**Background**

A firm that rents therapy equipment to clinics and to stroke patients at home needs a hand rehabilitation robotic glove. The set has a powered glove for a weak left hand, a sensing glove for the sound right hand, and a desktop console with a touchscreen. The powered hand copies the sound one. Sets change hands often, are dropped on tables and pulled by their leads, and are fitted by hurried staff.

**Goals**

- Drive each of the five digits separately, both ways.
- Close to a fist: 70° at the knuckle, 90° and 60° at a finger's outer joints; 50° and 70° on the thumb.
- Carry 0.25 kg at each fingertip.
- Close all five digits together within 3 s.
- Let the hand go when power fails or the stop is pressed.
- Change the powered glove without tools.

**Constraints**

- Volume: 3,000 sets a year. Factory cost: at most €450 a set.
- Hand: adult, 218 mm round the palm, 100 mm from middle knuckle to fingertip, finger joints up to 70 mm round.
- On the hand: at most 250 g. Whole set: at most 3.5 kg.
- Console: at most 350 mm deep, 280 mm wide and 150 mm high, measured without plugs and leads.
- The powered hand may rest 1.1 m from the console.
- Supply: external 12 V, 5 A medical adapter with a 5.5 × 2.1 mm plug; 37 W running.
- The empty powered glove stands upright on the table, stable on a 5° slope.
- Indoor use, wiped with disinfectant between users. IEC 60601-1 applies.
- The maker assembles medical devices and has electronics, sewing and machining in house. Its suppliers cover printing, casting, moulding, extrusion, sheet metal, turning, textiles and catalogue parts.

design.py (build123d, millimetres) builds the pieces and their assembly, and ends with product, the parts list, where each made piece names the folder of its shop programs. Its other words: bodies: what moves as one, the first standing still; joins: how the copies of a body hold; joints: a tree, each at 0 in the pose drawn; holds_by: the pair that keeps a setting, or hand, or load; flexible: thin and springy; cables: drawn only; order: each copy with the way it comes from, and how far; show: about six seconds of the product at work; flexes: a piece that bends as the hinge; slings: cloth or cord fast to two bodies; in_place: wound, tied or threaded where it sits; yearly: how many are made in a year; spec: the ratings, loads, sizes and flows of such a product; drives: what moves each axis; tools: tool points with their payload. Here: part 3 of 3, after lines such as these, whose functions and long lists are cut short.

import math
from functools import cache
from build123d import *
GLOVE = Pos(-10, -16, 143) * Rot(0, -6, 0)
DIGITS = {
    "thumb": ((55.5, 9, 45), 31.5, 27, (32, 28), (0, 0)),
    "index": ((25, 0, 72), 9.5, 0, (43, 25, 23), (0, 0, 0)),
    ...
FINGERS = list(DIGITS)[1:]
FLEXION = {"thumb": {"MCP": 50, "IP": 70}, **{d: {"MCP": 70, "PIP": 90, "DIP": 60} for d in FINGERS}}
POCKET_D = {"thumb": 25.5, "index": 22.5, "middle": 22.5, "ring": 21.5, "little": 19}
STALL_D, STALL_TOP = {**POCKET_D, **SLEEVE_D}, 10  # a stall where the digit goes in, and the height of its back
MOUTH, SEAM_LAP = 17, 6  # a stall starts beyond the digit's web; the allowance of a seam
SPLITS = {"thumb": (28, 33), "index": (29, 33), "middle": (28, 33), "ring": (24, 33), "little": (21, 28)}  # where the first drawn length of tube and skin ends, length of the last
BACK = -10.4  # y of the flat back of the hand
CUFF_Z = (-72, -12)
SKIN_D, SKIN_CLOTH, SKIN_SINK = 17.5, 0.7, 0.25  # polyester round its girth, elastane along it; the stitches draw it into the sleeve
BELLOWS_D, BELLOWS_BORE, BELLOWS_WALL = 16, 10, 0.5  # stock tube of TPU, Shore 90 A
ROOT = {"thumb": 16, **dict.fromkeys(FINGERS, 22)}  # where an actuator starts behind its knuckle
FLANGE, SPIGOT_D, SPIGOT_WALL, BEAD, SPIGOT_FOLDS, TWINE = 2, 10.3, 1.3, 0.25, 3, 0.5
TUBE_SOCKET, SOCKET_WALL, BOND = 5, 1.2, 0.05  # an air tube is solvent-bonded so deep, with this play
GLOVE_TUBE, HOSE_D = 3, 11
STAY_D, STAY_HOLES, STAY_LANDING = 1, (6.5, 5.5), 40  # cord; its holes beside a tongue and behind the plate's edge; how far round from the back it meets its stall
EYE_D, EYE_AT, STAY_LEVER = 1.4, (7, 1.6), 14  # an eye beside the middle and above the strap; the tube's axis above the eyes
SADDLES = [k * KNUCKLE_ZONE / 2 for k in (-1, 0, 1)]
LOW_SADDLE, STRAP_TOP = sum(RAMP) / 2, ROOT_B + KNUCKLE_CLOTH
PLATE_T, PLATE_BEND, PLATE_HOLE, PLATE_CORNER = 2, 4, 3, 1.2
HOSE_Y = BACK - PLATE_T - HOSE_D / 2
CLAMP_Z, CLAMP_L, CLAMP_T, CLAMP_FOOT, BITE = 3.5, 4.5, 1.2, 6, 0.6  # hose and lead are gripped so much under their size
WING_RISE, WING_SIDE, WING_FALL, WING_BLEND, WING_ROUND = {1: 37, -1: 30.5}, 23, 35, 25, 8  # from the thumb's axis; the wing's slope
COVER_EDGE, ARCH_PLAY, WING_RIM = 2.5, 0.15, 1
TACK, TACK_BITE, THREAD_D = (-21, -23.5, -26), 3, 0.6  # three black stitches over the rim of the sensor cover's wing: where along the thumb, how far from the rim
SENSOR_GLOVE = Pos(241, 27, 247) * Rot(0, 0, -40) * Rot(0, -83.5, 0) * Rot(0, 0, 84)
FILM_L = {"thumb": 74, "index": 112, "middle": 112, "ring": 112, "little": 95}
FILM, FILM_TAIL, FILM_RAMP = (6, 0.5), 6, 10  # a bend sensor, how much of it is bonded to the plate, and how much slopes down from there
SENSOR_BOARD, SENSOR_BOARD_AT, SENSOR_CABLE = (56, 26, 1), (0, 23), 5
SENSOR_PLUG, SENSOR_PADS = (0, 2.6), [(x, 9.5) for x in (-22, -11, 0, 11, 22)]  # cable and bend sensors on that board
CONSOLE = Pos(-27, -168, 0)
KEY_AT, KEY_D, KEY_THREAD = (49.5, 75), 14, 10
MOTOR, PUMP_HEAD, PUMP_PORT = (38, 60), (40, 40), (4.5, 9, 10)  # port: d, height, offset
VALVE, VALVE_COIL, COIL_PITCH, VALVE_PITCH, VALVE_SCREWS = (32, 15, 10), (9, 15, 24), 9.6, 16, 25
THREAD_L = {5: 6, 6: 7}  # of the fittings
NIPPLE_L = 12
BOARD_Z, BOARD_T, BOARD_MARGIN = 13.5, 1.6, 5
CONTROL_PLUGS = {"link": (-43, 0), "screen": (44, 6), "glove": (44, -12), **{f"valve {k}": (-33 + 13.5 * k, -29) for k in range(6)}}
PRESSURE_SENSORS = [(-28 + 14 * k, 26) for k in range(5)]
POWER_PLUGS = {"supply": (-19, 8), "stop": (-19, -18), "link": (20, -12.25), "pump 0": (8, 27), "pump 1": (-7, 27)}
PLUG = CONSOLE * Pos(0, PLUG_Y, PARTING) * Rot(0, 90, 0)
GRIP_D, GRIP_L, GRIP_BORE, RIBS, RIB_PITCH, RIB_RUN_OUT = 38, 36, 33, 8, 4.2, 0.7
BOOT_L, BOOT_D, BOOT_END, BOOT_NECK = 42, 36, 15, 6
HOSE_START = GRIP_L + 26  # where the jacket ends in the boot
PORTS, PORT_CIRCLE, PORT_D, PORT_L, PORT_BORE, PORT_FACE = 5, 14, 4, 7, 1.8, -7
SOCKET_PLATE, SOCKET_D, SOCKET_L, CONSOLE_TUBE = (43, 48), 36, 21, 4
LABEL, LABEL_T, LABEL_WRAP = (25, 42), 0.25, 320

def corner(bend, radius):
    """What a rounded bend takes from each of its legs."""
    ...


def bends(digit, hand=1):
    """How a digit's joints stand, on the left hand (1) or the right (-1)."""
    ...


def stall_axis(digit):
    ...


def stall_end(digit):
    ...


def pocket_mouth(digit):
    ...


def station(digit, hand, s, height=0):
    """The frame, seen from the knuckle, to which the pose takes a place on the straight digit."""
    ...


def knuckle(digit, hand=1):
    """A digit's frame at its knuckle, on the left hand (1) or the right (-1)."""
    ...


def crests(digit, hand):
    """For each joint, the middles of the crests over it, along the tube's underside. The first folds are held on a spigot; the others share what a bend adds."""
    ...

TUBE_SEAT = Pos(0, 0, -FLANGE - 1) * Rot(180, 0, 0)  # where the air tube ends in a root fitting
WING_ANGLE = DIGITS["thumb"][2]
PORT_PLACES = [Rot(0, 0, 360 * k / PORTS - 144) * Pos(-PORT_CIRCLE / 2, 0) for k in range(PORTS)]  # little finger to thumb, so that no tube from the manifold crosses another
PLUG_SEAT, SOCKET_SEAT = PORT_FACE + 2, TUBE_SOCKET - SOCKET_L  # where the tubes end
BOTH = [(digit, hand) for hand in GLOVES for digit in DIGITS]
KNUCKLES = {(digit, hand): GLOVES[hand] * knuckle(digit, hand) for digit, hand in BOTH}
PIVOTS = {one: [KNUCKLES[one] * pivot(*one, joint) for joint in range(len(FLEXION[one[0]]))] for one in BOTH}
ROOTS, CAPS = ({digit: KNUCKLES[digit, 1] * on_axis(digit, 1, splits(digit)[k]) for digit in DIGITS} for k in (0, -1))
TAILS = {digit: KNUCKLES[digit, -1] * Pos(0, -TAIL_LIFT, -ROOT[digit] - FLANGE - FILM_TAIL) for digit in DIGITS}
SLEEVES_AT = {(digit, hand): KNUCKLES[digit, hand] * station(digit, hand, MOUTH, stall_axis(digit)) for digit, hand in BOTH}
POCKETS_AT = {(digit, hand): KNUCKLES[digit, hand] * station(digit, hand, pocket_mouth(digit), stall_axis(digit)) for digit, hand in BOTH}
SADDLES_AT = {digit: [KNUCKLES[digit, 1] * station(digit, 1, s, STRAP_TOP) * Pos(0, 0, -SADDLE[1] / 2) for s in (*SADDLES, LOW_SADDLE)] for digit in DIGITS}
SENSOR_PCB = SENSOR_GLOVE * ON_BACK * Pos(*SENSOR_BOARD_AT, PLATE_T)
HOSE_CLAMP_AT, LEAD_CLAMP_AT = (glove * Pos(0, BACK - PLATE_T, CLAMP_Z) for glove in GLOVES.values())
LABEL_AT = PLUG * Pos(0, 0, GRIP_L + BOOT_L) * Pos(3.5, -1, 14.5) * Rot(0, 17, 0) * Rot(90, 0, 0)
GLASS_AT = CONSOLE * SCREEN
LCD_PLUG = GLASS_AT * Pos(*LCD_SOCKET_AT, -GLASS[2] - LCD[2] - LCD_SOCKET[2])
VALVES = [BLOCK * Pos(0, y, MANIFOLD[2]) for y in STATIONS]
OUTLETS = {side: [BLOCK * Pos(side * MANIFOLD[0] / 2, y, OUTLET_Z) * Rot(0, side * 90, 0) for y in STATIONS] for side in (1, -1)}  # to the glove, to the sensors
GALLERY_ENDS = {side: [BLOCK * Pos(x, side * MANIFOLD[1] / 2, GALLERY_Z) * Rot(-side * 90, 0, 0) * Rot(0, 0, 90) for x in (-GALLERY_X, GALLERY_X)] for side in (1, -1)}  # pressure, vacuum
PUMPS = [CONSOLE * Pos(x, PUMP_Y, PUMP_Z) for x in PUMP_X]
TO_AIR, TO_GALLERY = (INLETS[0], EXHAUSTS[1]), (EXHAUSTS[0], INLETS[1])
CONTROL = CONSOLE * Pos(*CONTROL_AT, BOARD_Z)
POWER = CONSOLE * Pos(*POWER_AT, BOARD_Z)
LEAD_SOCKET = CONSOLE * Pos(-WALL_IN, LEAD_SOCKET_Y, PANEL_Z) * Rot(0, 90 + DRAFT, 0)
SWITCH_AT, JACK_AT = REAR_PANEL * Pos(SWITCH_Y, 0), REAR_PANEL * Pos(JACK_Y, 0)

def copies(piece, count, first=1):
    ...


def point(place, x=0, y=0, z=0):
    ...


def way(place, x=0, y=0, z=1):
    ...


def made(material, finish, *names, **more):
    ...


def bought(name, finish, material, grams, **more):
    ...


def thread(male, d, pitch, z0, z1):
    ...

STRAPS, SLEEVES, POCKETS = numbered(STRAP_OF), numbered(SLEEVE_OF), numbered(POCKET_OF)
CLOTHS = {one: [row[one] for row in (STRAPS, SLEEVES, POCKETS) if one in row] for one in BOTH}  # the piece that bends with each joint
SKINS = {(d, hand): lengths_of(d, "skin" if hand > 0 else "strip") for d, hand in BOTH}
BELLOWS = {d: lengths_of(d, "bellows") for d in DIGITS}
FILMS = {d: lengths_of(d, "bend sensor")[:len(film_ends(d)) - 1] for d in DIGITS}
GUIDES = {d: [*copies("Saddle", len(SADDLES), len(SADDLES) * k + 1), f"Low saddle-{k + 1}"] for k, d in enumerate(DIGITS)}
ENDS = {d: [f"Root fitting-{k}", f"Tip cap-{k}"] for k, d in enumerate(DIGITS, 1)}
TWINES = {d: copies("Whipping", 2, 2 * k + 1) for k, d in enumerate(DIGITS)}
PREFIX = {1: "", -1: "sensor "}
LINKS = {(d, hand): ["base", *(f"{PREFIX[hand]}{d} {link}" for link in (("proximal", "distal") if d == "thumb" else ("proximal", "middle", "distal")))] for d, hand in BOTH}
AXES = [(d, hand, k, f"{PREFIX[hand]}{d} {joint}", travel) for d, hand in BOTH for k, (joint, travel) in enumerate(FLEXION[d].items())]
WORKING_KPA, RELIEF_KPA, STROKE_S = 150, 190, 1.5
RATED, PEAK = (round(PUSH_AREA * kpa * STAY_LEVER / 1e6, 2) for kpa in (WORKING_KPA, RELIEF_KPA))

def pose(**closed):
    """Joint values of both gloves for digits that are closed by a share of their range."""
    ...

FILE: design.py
def soft_over(digit, hand, k):
    """The soft pieces that bend with a joint."""
    core, cloth = (BELLOWS if hand > 0 else FILMS)[digit][k:k + 1], [CLOTHS[digit, hand][k]]
    return [*(core + cloth if hand > 0 and k == 0 else cloth + core), SKINS[digit, hand][k]]


def carried(digit, hand, k):
    """The copies that move with a phalanx."""
    tubes = [copy for joint, copy in enumerate(BELLOWS[digit]) if k == joint - bool(joint and bends(digit)[joint])]
    cap, saddles = [ENDS[digit][1], TWINES[digit][1]] * (k == len(FLEXION[digit]) - 1), GUIDES[digit][1:] * (k == 0)
    return [CLOTHS[digit, hand][k], SKINS[digit, hand][k], *(tubes + cap + saddles if hand > 0 else FILMS[digit][k:k + 1] * bool(k))]


def tack(s):
    """A stitch over the rim of the sensor cover's wing, to the outer hole in the plate's wing."""
    wing, thumb = SENSOR_GLOVE * knuckle("thumb", -1) * Rot(0, 0, WING_ANGLE), KNUCKLES["thumb", -1]
    side, rim = -WING_SIDE - THREAD_D / 2, WING_RIM - DIGITS["thumb"][0][1]
    return lead(THREAD_D, BLACK, point(wing, side, rim - TACK_BITE, s), point(wing, side, rim + 2 * THREAD_D, s),
                point(thumb, -STAY_HOLES[0], BACK - PLATE_T - THREAD_D / 2, -ROOT["thumb"] - FLANGE - STAY_HOLES[1]))


def stay(digit):
    """One cord, outside the cloth all the way: from the load plate through the saddles' eyes, down onto the stall's side, round its tip, and back."""
    links, middle, edge = LINKS[digit, 1], DIGITS[digit][3][0], -ROOT[digit] - FLANGE
    axis, wide, narrow, eyes = stall_axis(digit), (STALL_D[digit] + STAY_D) / 2, (POCKET_D[digit] + STAY_D) / 2, STRAP_TOP + EYE_AT[1]
    dome, landing = stall_end(digit) - POCKET_D[digit] / 2, math.radians(STAY_LANDING)
    rows = [(0, edge - STAY_HOLES[1], -BACK, STAY_HOLES[0]), (0, edge, STRAP_TOP, STAY_HOLES[0]), *((int(s > 0), s, eyes, EYE_AT[0]) for s in SADDLES),
            (1, LOW_SADDLE, axis + wide * math.cos(landing), wide * math.sin(landing)), (2, middle + SEAM_LAP, axis, wide),
            *[(2, pocket_mouth(digit) + SEAM_LAP / 2, axis, wide)] * (digit != "thumb"), (-1, dome, axis, narrow)]
    side = [(links[link], KNUCKLES[digit, 1] * station(digit, 1, s, height), x) for link, s, height, x in rows]
    tip = side[-1][1] * Pos(0, 0, narrow)
    through = [*([body, point(place, -x), way(place)] for body, place, x in side), [links[-1], point(tip), way(tip, 1, 0, 0)],
               *([body, point(place, x), way(place, z=-1)] for body, place, x in side[::-1])]
    return {"d": STAY_D, "finish": BLACK, "through": through}


def lead(d, finish, *corners_, radius=0):
    """A cable or tube along straight runs with rounded corners."""
    points, through = [Vector(*p) for p in corners_], []
    ways = [(b - a).normalized() for a, b in zip(points, points[1:])]
    through.append((points[0], ways[0]))
    for p, a, b in zip(points[1:], ways, ways[1:]):
        back = corner(a.get_angle(b), radius or 3.2 * d)
        through += [(p - a * back, a), (p + b * back, b)]
    through.append((points[-1], ways[-1]))
    through = [now for k, now in enumerate(through) if not k or (now[0] - through[k - 1][0]).dot(now[1]) > 0.3]
    return {"d": d, "finish": finish, "through": [["base", [round(v, 2) for v in p], [round(v, 3) for v in w]] for p, w in through]}


def inside(x, y, z):
    return point(CONSOLE, x, y, z)


def over(p, z):
    return [p[0], p[1], z]


def arch(d, finish, a, b, z, *between):
    """Up from a, across at the height z, and down into b."""
    return lead(d, finish, a, over(a, z), *(inside(x, y, z) for x, y in between), over(b, z), b)


def header(board, plugs, name, pole=0):
    """The top of a plug on its board, or of one of its two poles."""
    return point(board, plugs[name][0] + 1.25 * pole, plugs[name][1], BOARD_T + 7)


def tube(d, a, start, b, end):
    """An air tube from the Z of a into the Z of b, straight for start and end."""
    places = [a, a * Pos(0, 0, start), *(b * Pos(0, 0, z) * Rot(180, 0, 0) for z in (end, 0))]
    return {"d": d, "finish": AIR, "through": [["base", point(place), way(place)] for place in places]}


HOSE_END = CLAMP_Z + CLAMP_L + 0.5
# Hose and sensor lead reach 1.3 m from plug to cuff; their spare length lies on the table
HOSE = lead(HOSE_D, "#a9aaa2 rubber", point(PLUG, z=HOSE_START), point(PLUG, z=GRIP_L + BOOT_L + 1), point(LABEL_AT, y=LABEL[0] / 2 + 12), (100, -165, 6), (99, -235, 6), (55, -335, 6), (-160, -335, 6), (-160, -410, 6), (176, -410, 6),
            (186, -318, 6), (114, -236, 6), (108, -140, 6), (62, -74, 10), (24, -44, 44), point(GLOVE, 9, HOSE_Y, CUFF_Z[0] - 4), point(GLOVE, 0, HOSE_Y, -24), point(GLOVE, 0, HOSE_Y, HOSE_END), radius=3.3 * HOSE_D)
LEAD_LOOP = [point(Pos(298, -330, 3) * Rot(0, 0, angle), -94) for angle in range(0, 271, 15)]
SENSOR_LEAD = lead(SENSOR_CABLE, "#a9aaa2 rubber", point(SENSOR_PCB, SENSOR_PLUG[0], SENSOR_PLUG[1] - 3, SENSOR_CABLE / 2), point(LEAD_CLAMP_AT, 0, (BITE - SENSOR_CABLE) / 2, -2), point(SENSOR_GLOVE, 0, -13, -12), point(SENSOR_GLOVE, 0, -27, -86), (305, -34, 193), (295, -44, 134), (272, -62, 75),
                   (232, -100, 28), (182, -150, 9), (146, -192, 6), (134, -226, 3), (194, -288, 3), *LEAD_LOOP, (140, -226, 14.5), point(LEAD_SOCKET, z=125), point(LEAD_SOCKET, z=25))
AIR, WIRE, BLACK, WHITE = "#cfe3ee plastic", "black rubber", "black fabric", "white fabric"
POLES = ((-1, "red rubber"), (1, WIRE))
JACKET = [Rot(0, 0, 360 * k / PORTS + 36) * Pos(2.6, 0) for k in range(PORTS)]  # five 3 x 2 tubes in the jacket's 8.5 bore
TUBE_ENDS = {digit: ROOTS[digit] * TUBE_SEAT for digit in DIGITS}
# under the cover: z of each tube's first corner, the corners that follow, and how far its last one stands behind its fitting
FAN = {"thumb": (23, [(30, -16, 15)], 17), "index": (21, [], 14), "middle": (20, [], 13), "ring": (22, [], 14), "little": (19, [], 16)}

TUBES = [
    *(tube(GLOVE_TUBE, PLUG * place * Pos(0, 0, PLUG_SEAT), TUBE_SOCKET, PLUG * Pos(0, 0, HOSE_START) * core * Rot(180, 0, 0), 5) for place, core in zip(PORT_PLACES, JACKET)),
    *(lead(GLOVE_TUBE, AIR, *(point(GLOVE * core, z=z) for z in (HOSE_END - 1, first)), *(point(GLOVE, *at) for at in more), point(TUBE_ENDS[digit], z=last), point(TUBE_ENDS[digit]))
      for (digit, (first, more, last)), core in zip(FAN.items(), (Pos(0, HOSE_Y) * Pos(core.position) for core in sorted(JACKET, key=lambda core: -round(core.position.X, 1))))),
    *(tube(CONSOLE_TUBE, outlet * Pos(0, 0, NIPPLE_L), 1, PLUG * place * Pos(0, 0, SOCKET_SEAT) * Rot(180, 0, 0), TUBE_SOCKET) for outlet, place in zip(OUTLETS[1], PORT_PLACES[::-1])),
    *(lead(CONSOLE_TUBE, AIR, point(outlet, z=NIPPLE_L), point(outlet, z=NIPPLE_L + 13), over(point(outlet, z=NIPPLE_L + 13), 62 + 4.5 * k), point(CONTROL, *at, 48.5 + 4.5 * k), point(CONTROL, *at, BOARD_T + 2.5)) for k, (outlet, at) in enumerate(zip(OUTLETS[-1], PRESSURE_SENSORS[::-1]))),
    *(lead(5, AIR, point(port), over(point(port), 80 + 7 * k), *[inside(-228, -30, 88)] * k, over(point(end, z=NIPPLE_L + 17), 74 + 3 * k), point(end, z=NIPPLE_L + 17), point(end, z=NIPPLE_L))
      for k, (port, end) in enumerate(zip(TO_GALLERY, GALLERY_ENDS[-1]))),
]
WIRES = [
    lead(1.8, "red rubber", point(JACK_AT, 1.5, 0, -13), point(JACK_AT, 1.5, 0, -26), point(SWITCH_AT, -3, 0, -26), point(SWITCH_AT, -3, 0, -17)),
    lead(1.8, "red rubber", point(SWITCH_AT, 3, 0, -17), point(SWITCH_AT, 3, 0, -23), over(point(SWITCH_AT, 3, 0, -23), 36), over(header(POWER, POWER_PLUGS, "supply"), 36), header(POWER, POWER_PLUGS, "supply")),
    lead(1.8, WIRE, point(JACK_AT, -1.5, 0, -13), point(JACK_AT, -1.5, 0, -21), over(point(JACK_AT, -1.5, 0, -21), 39), over(header(POWER, POWER_PLUGS, "supply"), 39), header(POWER, POWER_PLUGS, "supply")),
    *(lead(1.8, "red rubber", point(GLASS_AT, KEY_AT[0], KEY_AT[1] + 2 * n, -20), point(GLASS_AT, KEY_AT[0], KEY_AT[1] + 2 * n, -28), inside(-52, 60, 45 + n), inside(-58, -70, 45 + n),
           over(header(POWER, POWER_PLUGS, "stop", n), 45 + n), header(POWER, POWER_PLUGS, "stop", n)) for n, _ in POLES),
    arch(4, WIRE, header(POWER, POWER_PLUGS, "link"), header(CONTROL, CONTROL_PLUGS, "link"), 36, (-232, -98), (-198, -98)),
    *(lead(1.5, colour, point(place, 9 * n, MOTOR[1]), point(place, 9 * n, MOTOR[1] + 5), point(place, 9 * n, MOTOR[1] + 5, 30 + n), inside(-210 - 4 * k, 70, 62 + n),
           over(header(POWER, POWER_PLUGS, f"pump {k}", n), 62 + n), header(POWER, POWER_PLUGS, f"pump {k}", n)) for k, place in enumerate(PUMPS) for n, colour in POLES),
    *(lead(1.2, colour, point(place, -(COIL_PITCH + VALVE_COIL[0]) / 2, 2 * n, 28 + 1.4 * n), point(place, -24 - 2.2 * k, 2 * n, 28 + 1.4 * n), inside(-109 - 2.2 * k, -60, 56 + 1.4 * n),
           over(header(CONTROL, CONTROL_PLUGS, f"valve {k}", 2 * n), 56 + 1.4 * n), header(CONTROL, CONTROL_PLUGS, f"valve {k}", 2 * n))
      for k, place in enumerate(VALVES) for n, colour in (*POLES, (0, "blue rubber"))),
    *(lead(1.2, colour, point(GALLERY_ENDS[1][1], 6.5, n, 14), inside(-79 + n, 104, 72 + n), inside(-121, 88, 72 + n), inside(-121, -60, 56 + n),
           over(header(CONTROL, CONTROL_PLUGS, "valve 5", n), 56 + n), header(CONTROL, CONTROL_PLUGS, "valve 5", n)) for n, colour in POLES),
    # the screen's lead has a loop of 200, so that it is plugged in while the upper shell stands on edge beside the lower one
    lead(4, WIRE, point(LCD_PLUG), point(LCD_PLUG, z=-16), inside(-215, -58, 80), inside(-215, -92, 76), inside(-150, -92, 72),
         over(header(CONTROL, CONTROL_PLUGS, "screen"), 66), header(CONTROL, CONTROL_PLUGS, "screen")),
    lead(4, WIRE, point(LEAD_SOCKET, z=-13), point(LEAD_SOCKET, z=-30), inside(-60, -72, 38), over(header(CONTROL, CONTROL_PLUGS, "glove"), 38), header(CONTROL, CONTROL_PLUGS, "glove")),
    *(lead(0.8, colour, point(SENSOR_PCB, x + n, y, 3), point(SENSOR_PCB, x + n, y + 4, 4), point(TAILS[digit], n, -4.5, 2), point(TAILS[digit], n, -FILM[1] / 2, 3))
      for (x, y), digit in zip(SENSOR_PADS, DIGITS) for n, colour in POLES),
]


def put(names, place=Pos(), x=0, y=0, z=1, travel=40, **more):
    """A step of the assembly: the copies come in against the given direction of place."""
    return {"put": [names] if isinstance(names, str) else names, "from": way(place, x, y, z), "travel": travel, **more}


def strap_steps(hand):
    return [put(STRAPS[digit, hand], KNUCKLES[digit, hand], y=-1, z=0, travel=20) for digit in DIGITS]


def cloth_steps(digit, hand):
    """On a glover's post machine the pocket is lapped into the sleeve and the stall sewn to its strap. Saddles follow, and the empty skin is felled on over a mandrel."""
    one = digit, hand
    stall = [put(row[one], places[one], travel=14) for row, places in ((SLEEVES, SLEEVES_AT), (POCKETS, POCKETS_AT)) if one in row]
    saddles = [put(copy, place, y=-1, z=0, travel=12) for copy, place in zip(GUIDES[digit], SADDLES_AT[digit])] * (hand > 0)
    return [*stall, *saddles, put(SKINS[one], KNUCKLES[one] * Rot(-sum(bends(*one)) / 2, 0, 0), y=-1, z=0, travel=20)]


def actuator_steps(digit):
    """Tube and ends are bonded, whipped and leak-tested aside. They are drawn into the finished skin from its root, so no needle comes near them."""
    steps = [{"put": BELLOWS[digit]}, put(ENDS[digit][0], ROOTS[digit], z=-1, travel=10), put(ENDS[digit][1], CAPS[digit], travel=10), {"put": TWINES[digit], "in_place": "wound"}]
    return [{"group": f"{digit} actuator", "steps": steps}, {"put": [f"@{digit} actuator"], "in_place": "threaded"}]


def glove_joins(back, palm, cuff, tab, plate, cover, hand):
    first = 1 if hand > 0 else 2
    web, knuckles, inserts = f"Thumb web-{first}", f"Knuckle panel-{first}", [*copies("Insert", 4, 4 * first - 3), f"Thumb insert-{first}"]
    sewn = [(back, palm), (knuckles, back), (cuff, palm), (tab, cuff), (plate, back), (cover, back), (web, back), (web, STRAPS["thumb", hand]), (web, STRAPS["index", hand]),
            *((STRAPS[d, hand], back) for d in DIGITS), *((STRAPS[d, hand], knuckles) for d in FINGERS)]
    return [*([a, b, "sew"] for a, b in sewn), [cover, plate, "snap"], *([copy, cover, "glue"] for copy in inserts)]


AIR_ENDS = ("Filter-1", "Silencer-1")
product = {
    "name": "Pneumatic hand rehabilitation robot with mirror glove",
    "yearly": 3000,
    "pieces": {
        **made("fabric", BLACK, "Glove back", "Glove palm", "Thumb web", "Knuckle panel", "Cuff", "Cuff tab", "Strap end", "Sensor back", "Sensor palm", "Sensor cuff", "Sensor cuff tab",
               *dict.fromkeys(copy[:-2] for one in BOTH for copy in CLOTHS[one])),
        **made("TPU", "black plastic", "Saddle", "Low saddle"),
        **made("TPU", "#f4f4f0 rubber", "Cover", "Sensor cover"),
        **made("TPU", "white plastic", "Root fitting", "Tip cap", "Hose clamp", "Lead clamp"),
        **made("TPU", "#f2641c plastic", "Insert", "Thumb insert"),
        **made("TPU", "#aaa997 rubber", "Plug boot"),
        **made("ABS", "white plastic", "Sensor plate", "Plug grip", "Port insert", "Upper shell", "Lower shell"),
        **made("ABS", "dark grey plastic", "Glove socket", "Seal plate"),
        **made("PET", "white plastic", "Hose label", "Lead label"),
        **made("foam", "black foam", "Screen tape", "Pump pad"),
        **made("rubber EPDM", "black rubber", "Pump sleeve"),
        **made("silicone", "#e8e8e4 rubber", "Pump coupling"),
        **made("galvanised steel DX51D", "zinc steel", "Pump strap"),
        **made("aluminium 5052-H32", "aluminium", "Load plate"),
        **made("aluminium 6061-T6", "aluminium", "Manifold", "Stand"),
        **made("FR4", "green plastic", "Control board", "Power board", "Sensor board"),
        # each digit has one unbroken length of tube off the coil; it is drawn in a part to each joint
        **{copy[:-2]: {"bought": f"corrugated TPU tube {BELLOWS_D} x {BELLOWS_BORE}, 3 bar, {sum(len(row) - 1 for row in crests(d, 1))} folds for the {d}", "finish": "#f4f4f0 rubber", "material": "TPU"}
           for d in DIGITS for copy in BELLOWS[d]},
        "Whipping": {"bought": f"polyester whipping twine {TWINE}", "finish": WHITE, "material": "fabric"},
        # Each skin is one seamless finger cot, which comes off the knitting machine with its end closed. It is trimmed at the root to the straight digit and a hem,
        # alike for both gloves, and stretches by up to 70 % in a fist. It and the films are drawn in a part to each joint like the tube
        **{copy[:-2]: {"bought": f"seamless knitted finger cot {SKIN_D} x 130, closed end, polyester and elastane, trimmed to {ROOT[d] + sum(DIGITS[d][3]) + SEAM_LAP} for the {PREFIX[hand]}{d}",
                       "finish": WHITE, "material": "fabric"} for d, hand in BOTH for copy in SKINS[d, hand]},
        **{copy[:-2]: {"bought": f"resistive film bend sensor {FILM[0]} x {FILM_L[d]}, 25 kohm, for the {d}", "finish": "#c08a3e plastic", "material": "PET", "flexible": True}
           for d in DIGITS for copy in FILMS[d]},
        "Touchscreen": bought("7 inch serial touchscreen module with cover glass, 12 V 4 W", "black paint", "glass", 380),
        "Stop key": bought("latching push switch M10, positive opening, 12 V 3 A", "#f2641c plastic", "PC", 5, threads=thread(True, KEY_THREAD, 0.75, 0, -12)),
        "Key washer": {"bought": "NYLON M10"},
        "Key nut": bought("panel nut M10x0.75", "nickel", "brass", 2, threads=thread(False, KEY_THREAD, 0.75, 0, 3)),
        "Pump": bought("diaphragm air pump 12 V 10 W, 10 l/min, +200 / -65 kPa", "steel", "steel", 280),
        "Filter": bought("air filter with a barb for 4 bore", "white plastic", "PP", 3),
        "Silencer": bought("porous silencer with a barb for 4 bore", "grey plastic", "PP", 2),
        "Finger valve": bought("15 mm 3/3 solenoid valve with gasket, two coils 12 V 1 W, -90 to 300 kPa", "black plastic", "PBT", 44),
        "Vent valve": bought("screw-in 2/2 solenoid valve M6, normally open, 12 V 1 W", "steel", "steel", 16, threads=thread(True, 6, 1, 0, -THREAD_L[6])),
        "Relief valve": bought(f"screw-in relief valve M6, {RELIEF_KPA} kPa", "brass", "brass", 7, threads=thread(True, 6, 1, 0, -THREAD_L[6])),
        "Outlet nipple": bought("hose nipple M5 with seal, for 2.5 bore", "brass", "brass", 2.5, threads=thread(True, 5, 0.8, 0, -THREAD_L[5])),
        "Pump nipple": bought("hose nipple M6 with seal, for 3.5 bore", "brass", "brass", 3.5, threads=thread(True, 6, 1, 0, -THREAD_L[6])),
        "Valve screw": {"bought": "ISO7045 M3x16"},  # with a locking patch
        "Board screw": {"bought": "TAPPING 2.9x9.5"},
        "Strap screw": {"bought": "TAPPING 2.9x9.5"},
        "Case screw": {"bought": "TAPPING 2.9x13"},
        "Manifold screw": {"bought": "TAPPING 2.9x32"},
        "O-ring": {"bought": "ORING 4x1.5"},
        "Foot": {"bought": "FOOT 16x3"},
        "Power switch": {"bought": "SWITCH rocker"},
        "Supply jack": {"bought": "JACK 5.5x2.1"},
        "Jack nut": {"bought": "ISO4035 M8x1"},
        "Lead socket": bought("plastic break-away panel socket M12, 4 poles", "#f2641c plastic", "PPSU", 3, threads=thread(True, 12, 1, 0, -8)),
        "Socket nut": bought("panel nut M12x1", "nickel", "brass", 2, threads=thread(False, 12, 1, 0, 3)),
        "Lead plug": bought("plastic break-away cable plug, 4 poles, pulls free at 20 N or less", "#8e94a2 plastic", "PPSU", 7),
    },
    "bodies": {"base": ["Lower shell-1"], **{LINKS[d, hand][k + 1]: carried(d, hand, k) for d, hand, k, _, _ in AXES}},
    "joins": [
        *glove_joins("Glove back-1", "Glove palm-1", "Cuff-1", "Cuff tab-1", "Load plate-1", "Cover-1", 1),
        *glove_joins("Sensor back-1", "Sensor palm-1", "Sensor cuff-1", "Sensor cuff tab-1", "Sensor plate-1", "Sensor cover-1", -1),
        *([CLOTHS[d, hand][k - 1], CLOTHS[d, hand][k], "sew"] for d, hand, k, _, _ in AXES if k),
        *([SKINS[d, hand][k], CLOTHS[d, hand][k], "sew"] for d, hand, k, _, _ in AXES if k or hand < 0),
        *([copy, cloth, "sew"] for d in DIGITS for copy, s in zip(GUIDES[d], (*SADDLES, LOW_SADDLE)) for cloth in (STRAPS[d, 1], SKINS[d, 1][s > SPLITS[d][0]])),
        *(join for d in DIGITS for end in (0, -1) for join in ([BELLOWS[d][end], ENDS[d][end], "glue"], [TWINES[d][end], BELLOWS[d][end], "tie"])),
        *(join for d in DIGITS for join in ([ENDS[d][0], "Load plate-1", "glue"], [ENDS[d][1], SKINS[d, 1][-1], "glue"], [FILMS[d][0], "Sensor plate-1", "glue"])),
        ["Strap end-1", "Cuff tab-1", "sew"],
        ["Hose clamp-1", "Load plate-1", "glue"], ["Lead clamp-1", "Sensor plate-1", "glue"], ["Sensor board-1", "Sensor plate-1", "glue"],
        ["Glove palm-1", "Stand-1", "press"],  # for display the palm's heel is only strapped against the stand, and is pulled off by hand
        ["Lead plug-1", "Lead socket-1", "snap"],  # a ramped detent, which a tug on the lead pulls free
        ["Port insert-1", "Plug grip-1", "glue"], ["Plug boot-1", "Plug grip-1", "glue"], ["Seal plate-1", "Glove socket-1", "glue"],
        ["Plug grip-1", "Glove socket-1", "snap"],  # no barb but a detent: the plug is pulled out to change the glove
        ["Screen tape-1", "Upper shell-1", "glue"], ["Touchscreen-1", "Screen tape-1", "glue"], ["Power switch-1", "Lower shell-1", "snap"],
        *(join for k in (1, 2) for join in ([f"Pump sleeve-{k}", f"Pump-{k}", "press"], [f"Pump pad-{k}", "Lower shell-1", "glue"])),
        *([f"Pump coupling-{k}", barb, "press"] for k, end in enumerate(AIR_ENDS, 1) for barb in (f"Pump-{k}", end)),
        *([copy, "Lower shell-1", "glue"] for copy in copies("Foot", 5)),
    ],
    "joints": [{"name": name, "type": "hinge", "on": LINKS[d, hand][k], "moves": LINKS[d, hand][k + 1], "at": point(PIVOTS[d, hand][k]),
                "axis": way(PIVOTS[d, hand][k], -1, 0, 0), "range": [min(-bends(d, hand)[k], 0), travel - bends(d, hand)[k]],
                "flexes": soft_over(d, hand, k)[0], **({"holds_by": "hand"} if hand < 0 else {"holds_by": "load"} if k else {})} for d, hand, k, name, travel in AXES],
    "slings": [[copy, *LINKS[d, hand][k:k + 2]] for d, hand, k, _, _ in AXES for copy in soft_over(d, hand, k)[1:]],
    # Five channels, one valve a digit. A bending actuator is the tube that lengthens, over a sleeve whose stays do not.
    "drives": [{"joint": name, "by": [ENDS[d][0], BELLOWS[d][0]], "rated": RATED, "peak": PEAK, "speed": round(travel / STROKE_S), "brake": False}
               for d, hand, k, name, travel in AXES if hand > 0 and k == 0],
    "tools": [{"on": POCKETS[d, 1], "at": point(PIVOTS[d, 1][-1], z=DIGITS[d][3][-1]), "payload_kg": 0.25} for d in DIGITS],
    # 12 V, 3.1 A, 4.1 A at most: external medical adapter (5 A) > Supply jack > Power switch > Power board (fuse 5 A, clamp diode) > Touchscreen (0.35 A) through the Control board.
    # 12 V pump rail, 1.7 A, 2.7 A at most: from that through a 10 A relay on the Power board, whose two drivers run the Pumps (0.85 A each), and limit each to 1.36 A at start or stall.
    # 12 V valve rail, 0.94 A: from the fuse through the Stop key itself. It also feeds the relay's coil, so the key cuts both rails, and vents the hand even if the relay sticks.
    #   The six-core link takes both rails to the controller, which reads each: with the key open it stops the drivers, and if the pump rail stays up it sounds and won't start again.
    #   Eleven MOSFETs on the Control board run the two coils of five Finger valves and the Vent valve (0.08 A each).
    #   A digit fills with both coils on, holds its air with only the vacuum seat's coil on, and empties with both off. Without this rail each digit
    #   falls to the vacuum gallery and the Vent valve opens that to the air; the Relief valve guards the pressure gallery without software.
    # 5 V, 0.1 A: converter on the Control board > controller, buzzer and five pressure sensors,
    #   and through Lead socket, Lead plug and the sensor lead (5 V, ground, I2C) to the Sensor board and its five bend sensors.
    #   The socket's lead ends in a JST PH plug and the Touchscreen's in a JST XH, so that 12 V cannot be plugged onto the glove.
    # The adapter with its cord, the table clamp, and the firmware of the two controllers, are left out
    # Air: Filter > Pump-1 > pressure gallery, and vacuum gallery > Pump-2 > Silencer; Finger valve > Glove socket > plug > hose > Root fitting > corrugated tube.
    #   The polyurethane tubes are bonded into the mouldings, and pushed onto the barbs of nipples, pumps and sensors.
    #   The hose is one jacket round five tubes; those are drawn only where they leave it
    # Stays: braided UHMWPE cord (900 N; 13 N a side at the relief pressure), knotted on the cleats of its root fitting, led under the load plate and through the saddles' eyes, and couched along the sides of the stalls.
    "cables": [HOSE, SENSOR_LEAD, *TUBES, *WIRES, *(stay(d) for d in DIGITS), *(tack(s) for s in TACK)],
    "order": [  # stays go on with the saddles, tubes and leads before the shell, cover, clamp or boot that closes over them; they have no steps here
        {"put": ["Lower shell-1"]},
        {"group": "socket", "steps": [{"put": ["Glove socket-1"]}, put(copies("O-ring", 5), PLUG, travel=14), put("Seal plate-1", PLUG, travel=14)]}, put("@socket", travel=55),
        put("Power switch-1", SWITCH_AT), put("Supply jack-1", JACK_AT), put("Jack nut-1", JACK_AT, z=-1, travel=12),
        put("Lead socket-1", LEAD_SOCKET), put("Socket nut-1", LEAD_SOCKET, z=-1, travel=14),
        put(["Control board-1", "Power board-1"]), put(copies("Board screw", 8)), put(copies("Pump pad", 2)),
        *(step for k, end in enumerate(AIR_ENDS, 1) for step in (
            {"group": f"pump {k}", "steps": [{"put": [f"Pump-{k}"]}, put(f"Pump sleeve-{k}", y=1, z=0, travel=60), put(f"Pump coupling-{k}", travel=12), put(end, travel=12)]}, put(f"@pump {k}"))),
        put(copies("Pump strap", 2)), put(copies("Strap screw", 4)),
        {"group": "valve bank", "steps": [
            {"put": ["Manifold-1"]}, put(copies("Outlet nipple", 5), x=1, z=0, travel=10), put(copies("Outlet nipple", 5, 6), x=-1, z=0, travel=10),
            put(copies("Pump nipple", 2), y=-1, z=0, travel=10), put(["Relief valve-1", "Vent valve-1"], y=1, z=0, travel=10), put(copies("Finger valve", 5)), put(copies("Valve screw", 10))]},
        put("@valve bank"), put(copies("Manifold screw", 2)),
        {"group": "screen", "steps": [{"put": ["Touchscreen-1"]}, put("Stop key-1", GLASS_AT), put("Key washer-1", GLASS_AT, z=-1, travel=22), put("Key nut-1", GLASS_AT, z=-1, travel=22)]},
        {"group": "top", "steps": [{"put": ["Upper shell-1"]}, put("Screen tape-1", GLASS_AT), put("@screen", GLASS_AT)]},
        put("@top", travel=100), put(copies("Case screw", 4), z=-1, travel=105), put(copies("Foot", 5), z=-1, travel=10),
        put("Stand-1"),
        {"group": "powered glove", "steps": [
            {"put": ["Glove back-1"]}, put("Knuckle panel-1", GLOVE), put("Thumb web-1", GLOVE, y=-1, z=0), *strap_steps(1), put("Load plate-1", GLOVE, y=-1, z=0), put("Glove palm-1", GLOVE, y=1, z=0),
            *(step for digit in DIGITS for step in cloth_steps(digit, 1)), *(step for digit in DIGITS for step in actuator_steps(digit)),
            put("Hose clamp-1", GLOVE, y=-1, z=0), put("Cover-1", GLOVE, y=-1, z=0), put(copies("Insert", 4), GLOVE, y=-1, z=0), put("Thumb insert-1", KNUCKLES["thumb", 1], y=-1, z=0),
            put("Cuff-1", GLOVE, z=-1, travel=70), put("Cuff tab-1", GLOVE, 0.5, -1, 0), put("Strap end-1", GLOVE, x=1, z=0)]},
        put("@powered glove", travel=70),
        {"group": "plug", "steps": [{"put": ["Plug grip-1"]}, put("Port insert-1", PLUG, travel=60), put("Plug boot-1", PLUG)]},
        put("@plug", PLUG, travel=24),
        put("Hose label-1"),
        {"group": "sensor glove", "steps": [
            {"put": ["Sensor back-1"]}, put("Knuckle panel-2", SENSOR_GLOVE), put("Thumb web-2", SENSOR_GLOVE, y=-1, z=0), *strap_steps(-1),
            put("Sensor plate-1", SENSOR_GLOVE, y=-1, z=0), put("Sensor palm-1", SENSOR_GLOVE, y=1, z=0),
            *(step for digit in DIGITS for step in cloth_steps(digit, -1)), *({"put": film, "in_place": "threaded"} for film in FILMS.values()),
            put("Sensor board-1", SENSOR_PCB), put("Lead clamp-1", SENSOR_GLOVE, y=-1, z=0),
            put("Sensor cover-1", SENSOR_GLOVE, y=-1, z=0), put(copies("Insert", 4, 5), SENSOR_GLOVE, y=-1, z=0), put("Thumb insert-2", KNUCKLES["thumb", -1], y=-1, z=0),
            put("Sensor cuff-1", SENSOR_GLOVE, z=-1), put("Sensor cuff tab-1", SENSOR_GLOVE, -0.5, -1, 0)]},
        put("@sensor glove"), put("Lead plug-1", LEAD_SOCKET, travel=15), put("Lead label-1"),
    ],
    "show": [
        {"move": pose(ring=0, little=0), "seconds": 1.2},
        {"move": pose(thumb=0.3, index=1, middle=1, ring=1, little=1), "seconds": 1.5},
        {"move": pose(thumb=0, index=0, middle=0, ring=0, little=0), "seconds": 1.5},
        {"move": pose(thumb=1), "seconds": 1.2},
        {"move": {name: 0 for _, _, _, name, _ in AXES}, "seconds": 1.5},
    ],
    "spec": {
        "grams": 2800,
        "volts": 12, "watts": 37,
        "loads": [{"in": copy, "bar": RELIEF_KPA / 100} for copy in ("Manifold-1", "Glove socket-1", "Port insert-1", "Index joint bellows-1")],
        "flows": [{"of": "air", "bar": WORKING_KPA / 100, "in": point(TUBE_ENDS[d], z=1), "out": point(CAPS[d]), "bore": 1.8} for d in DIGITS],
    },
}
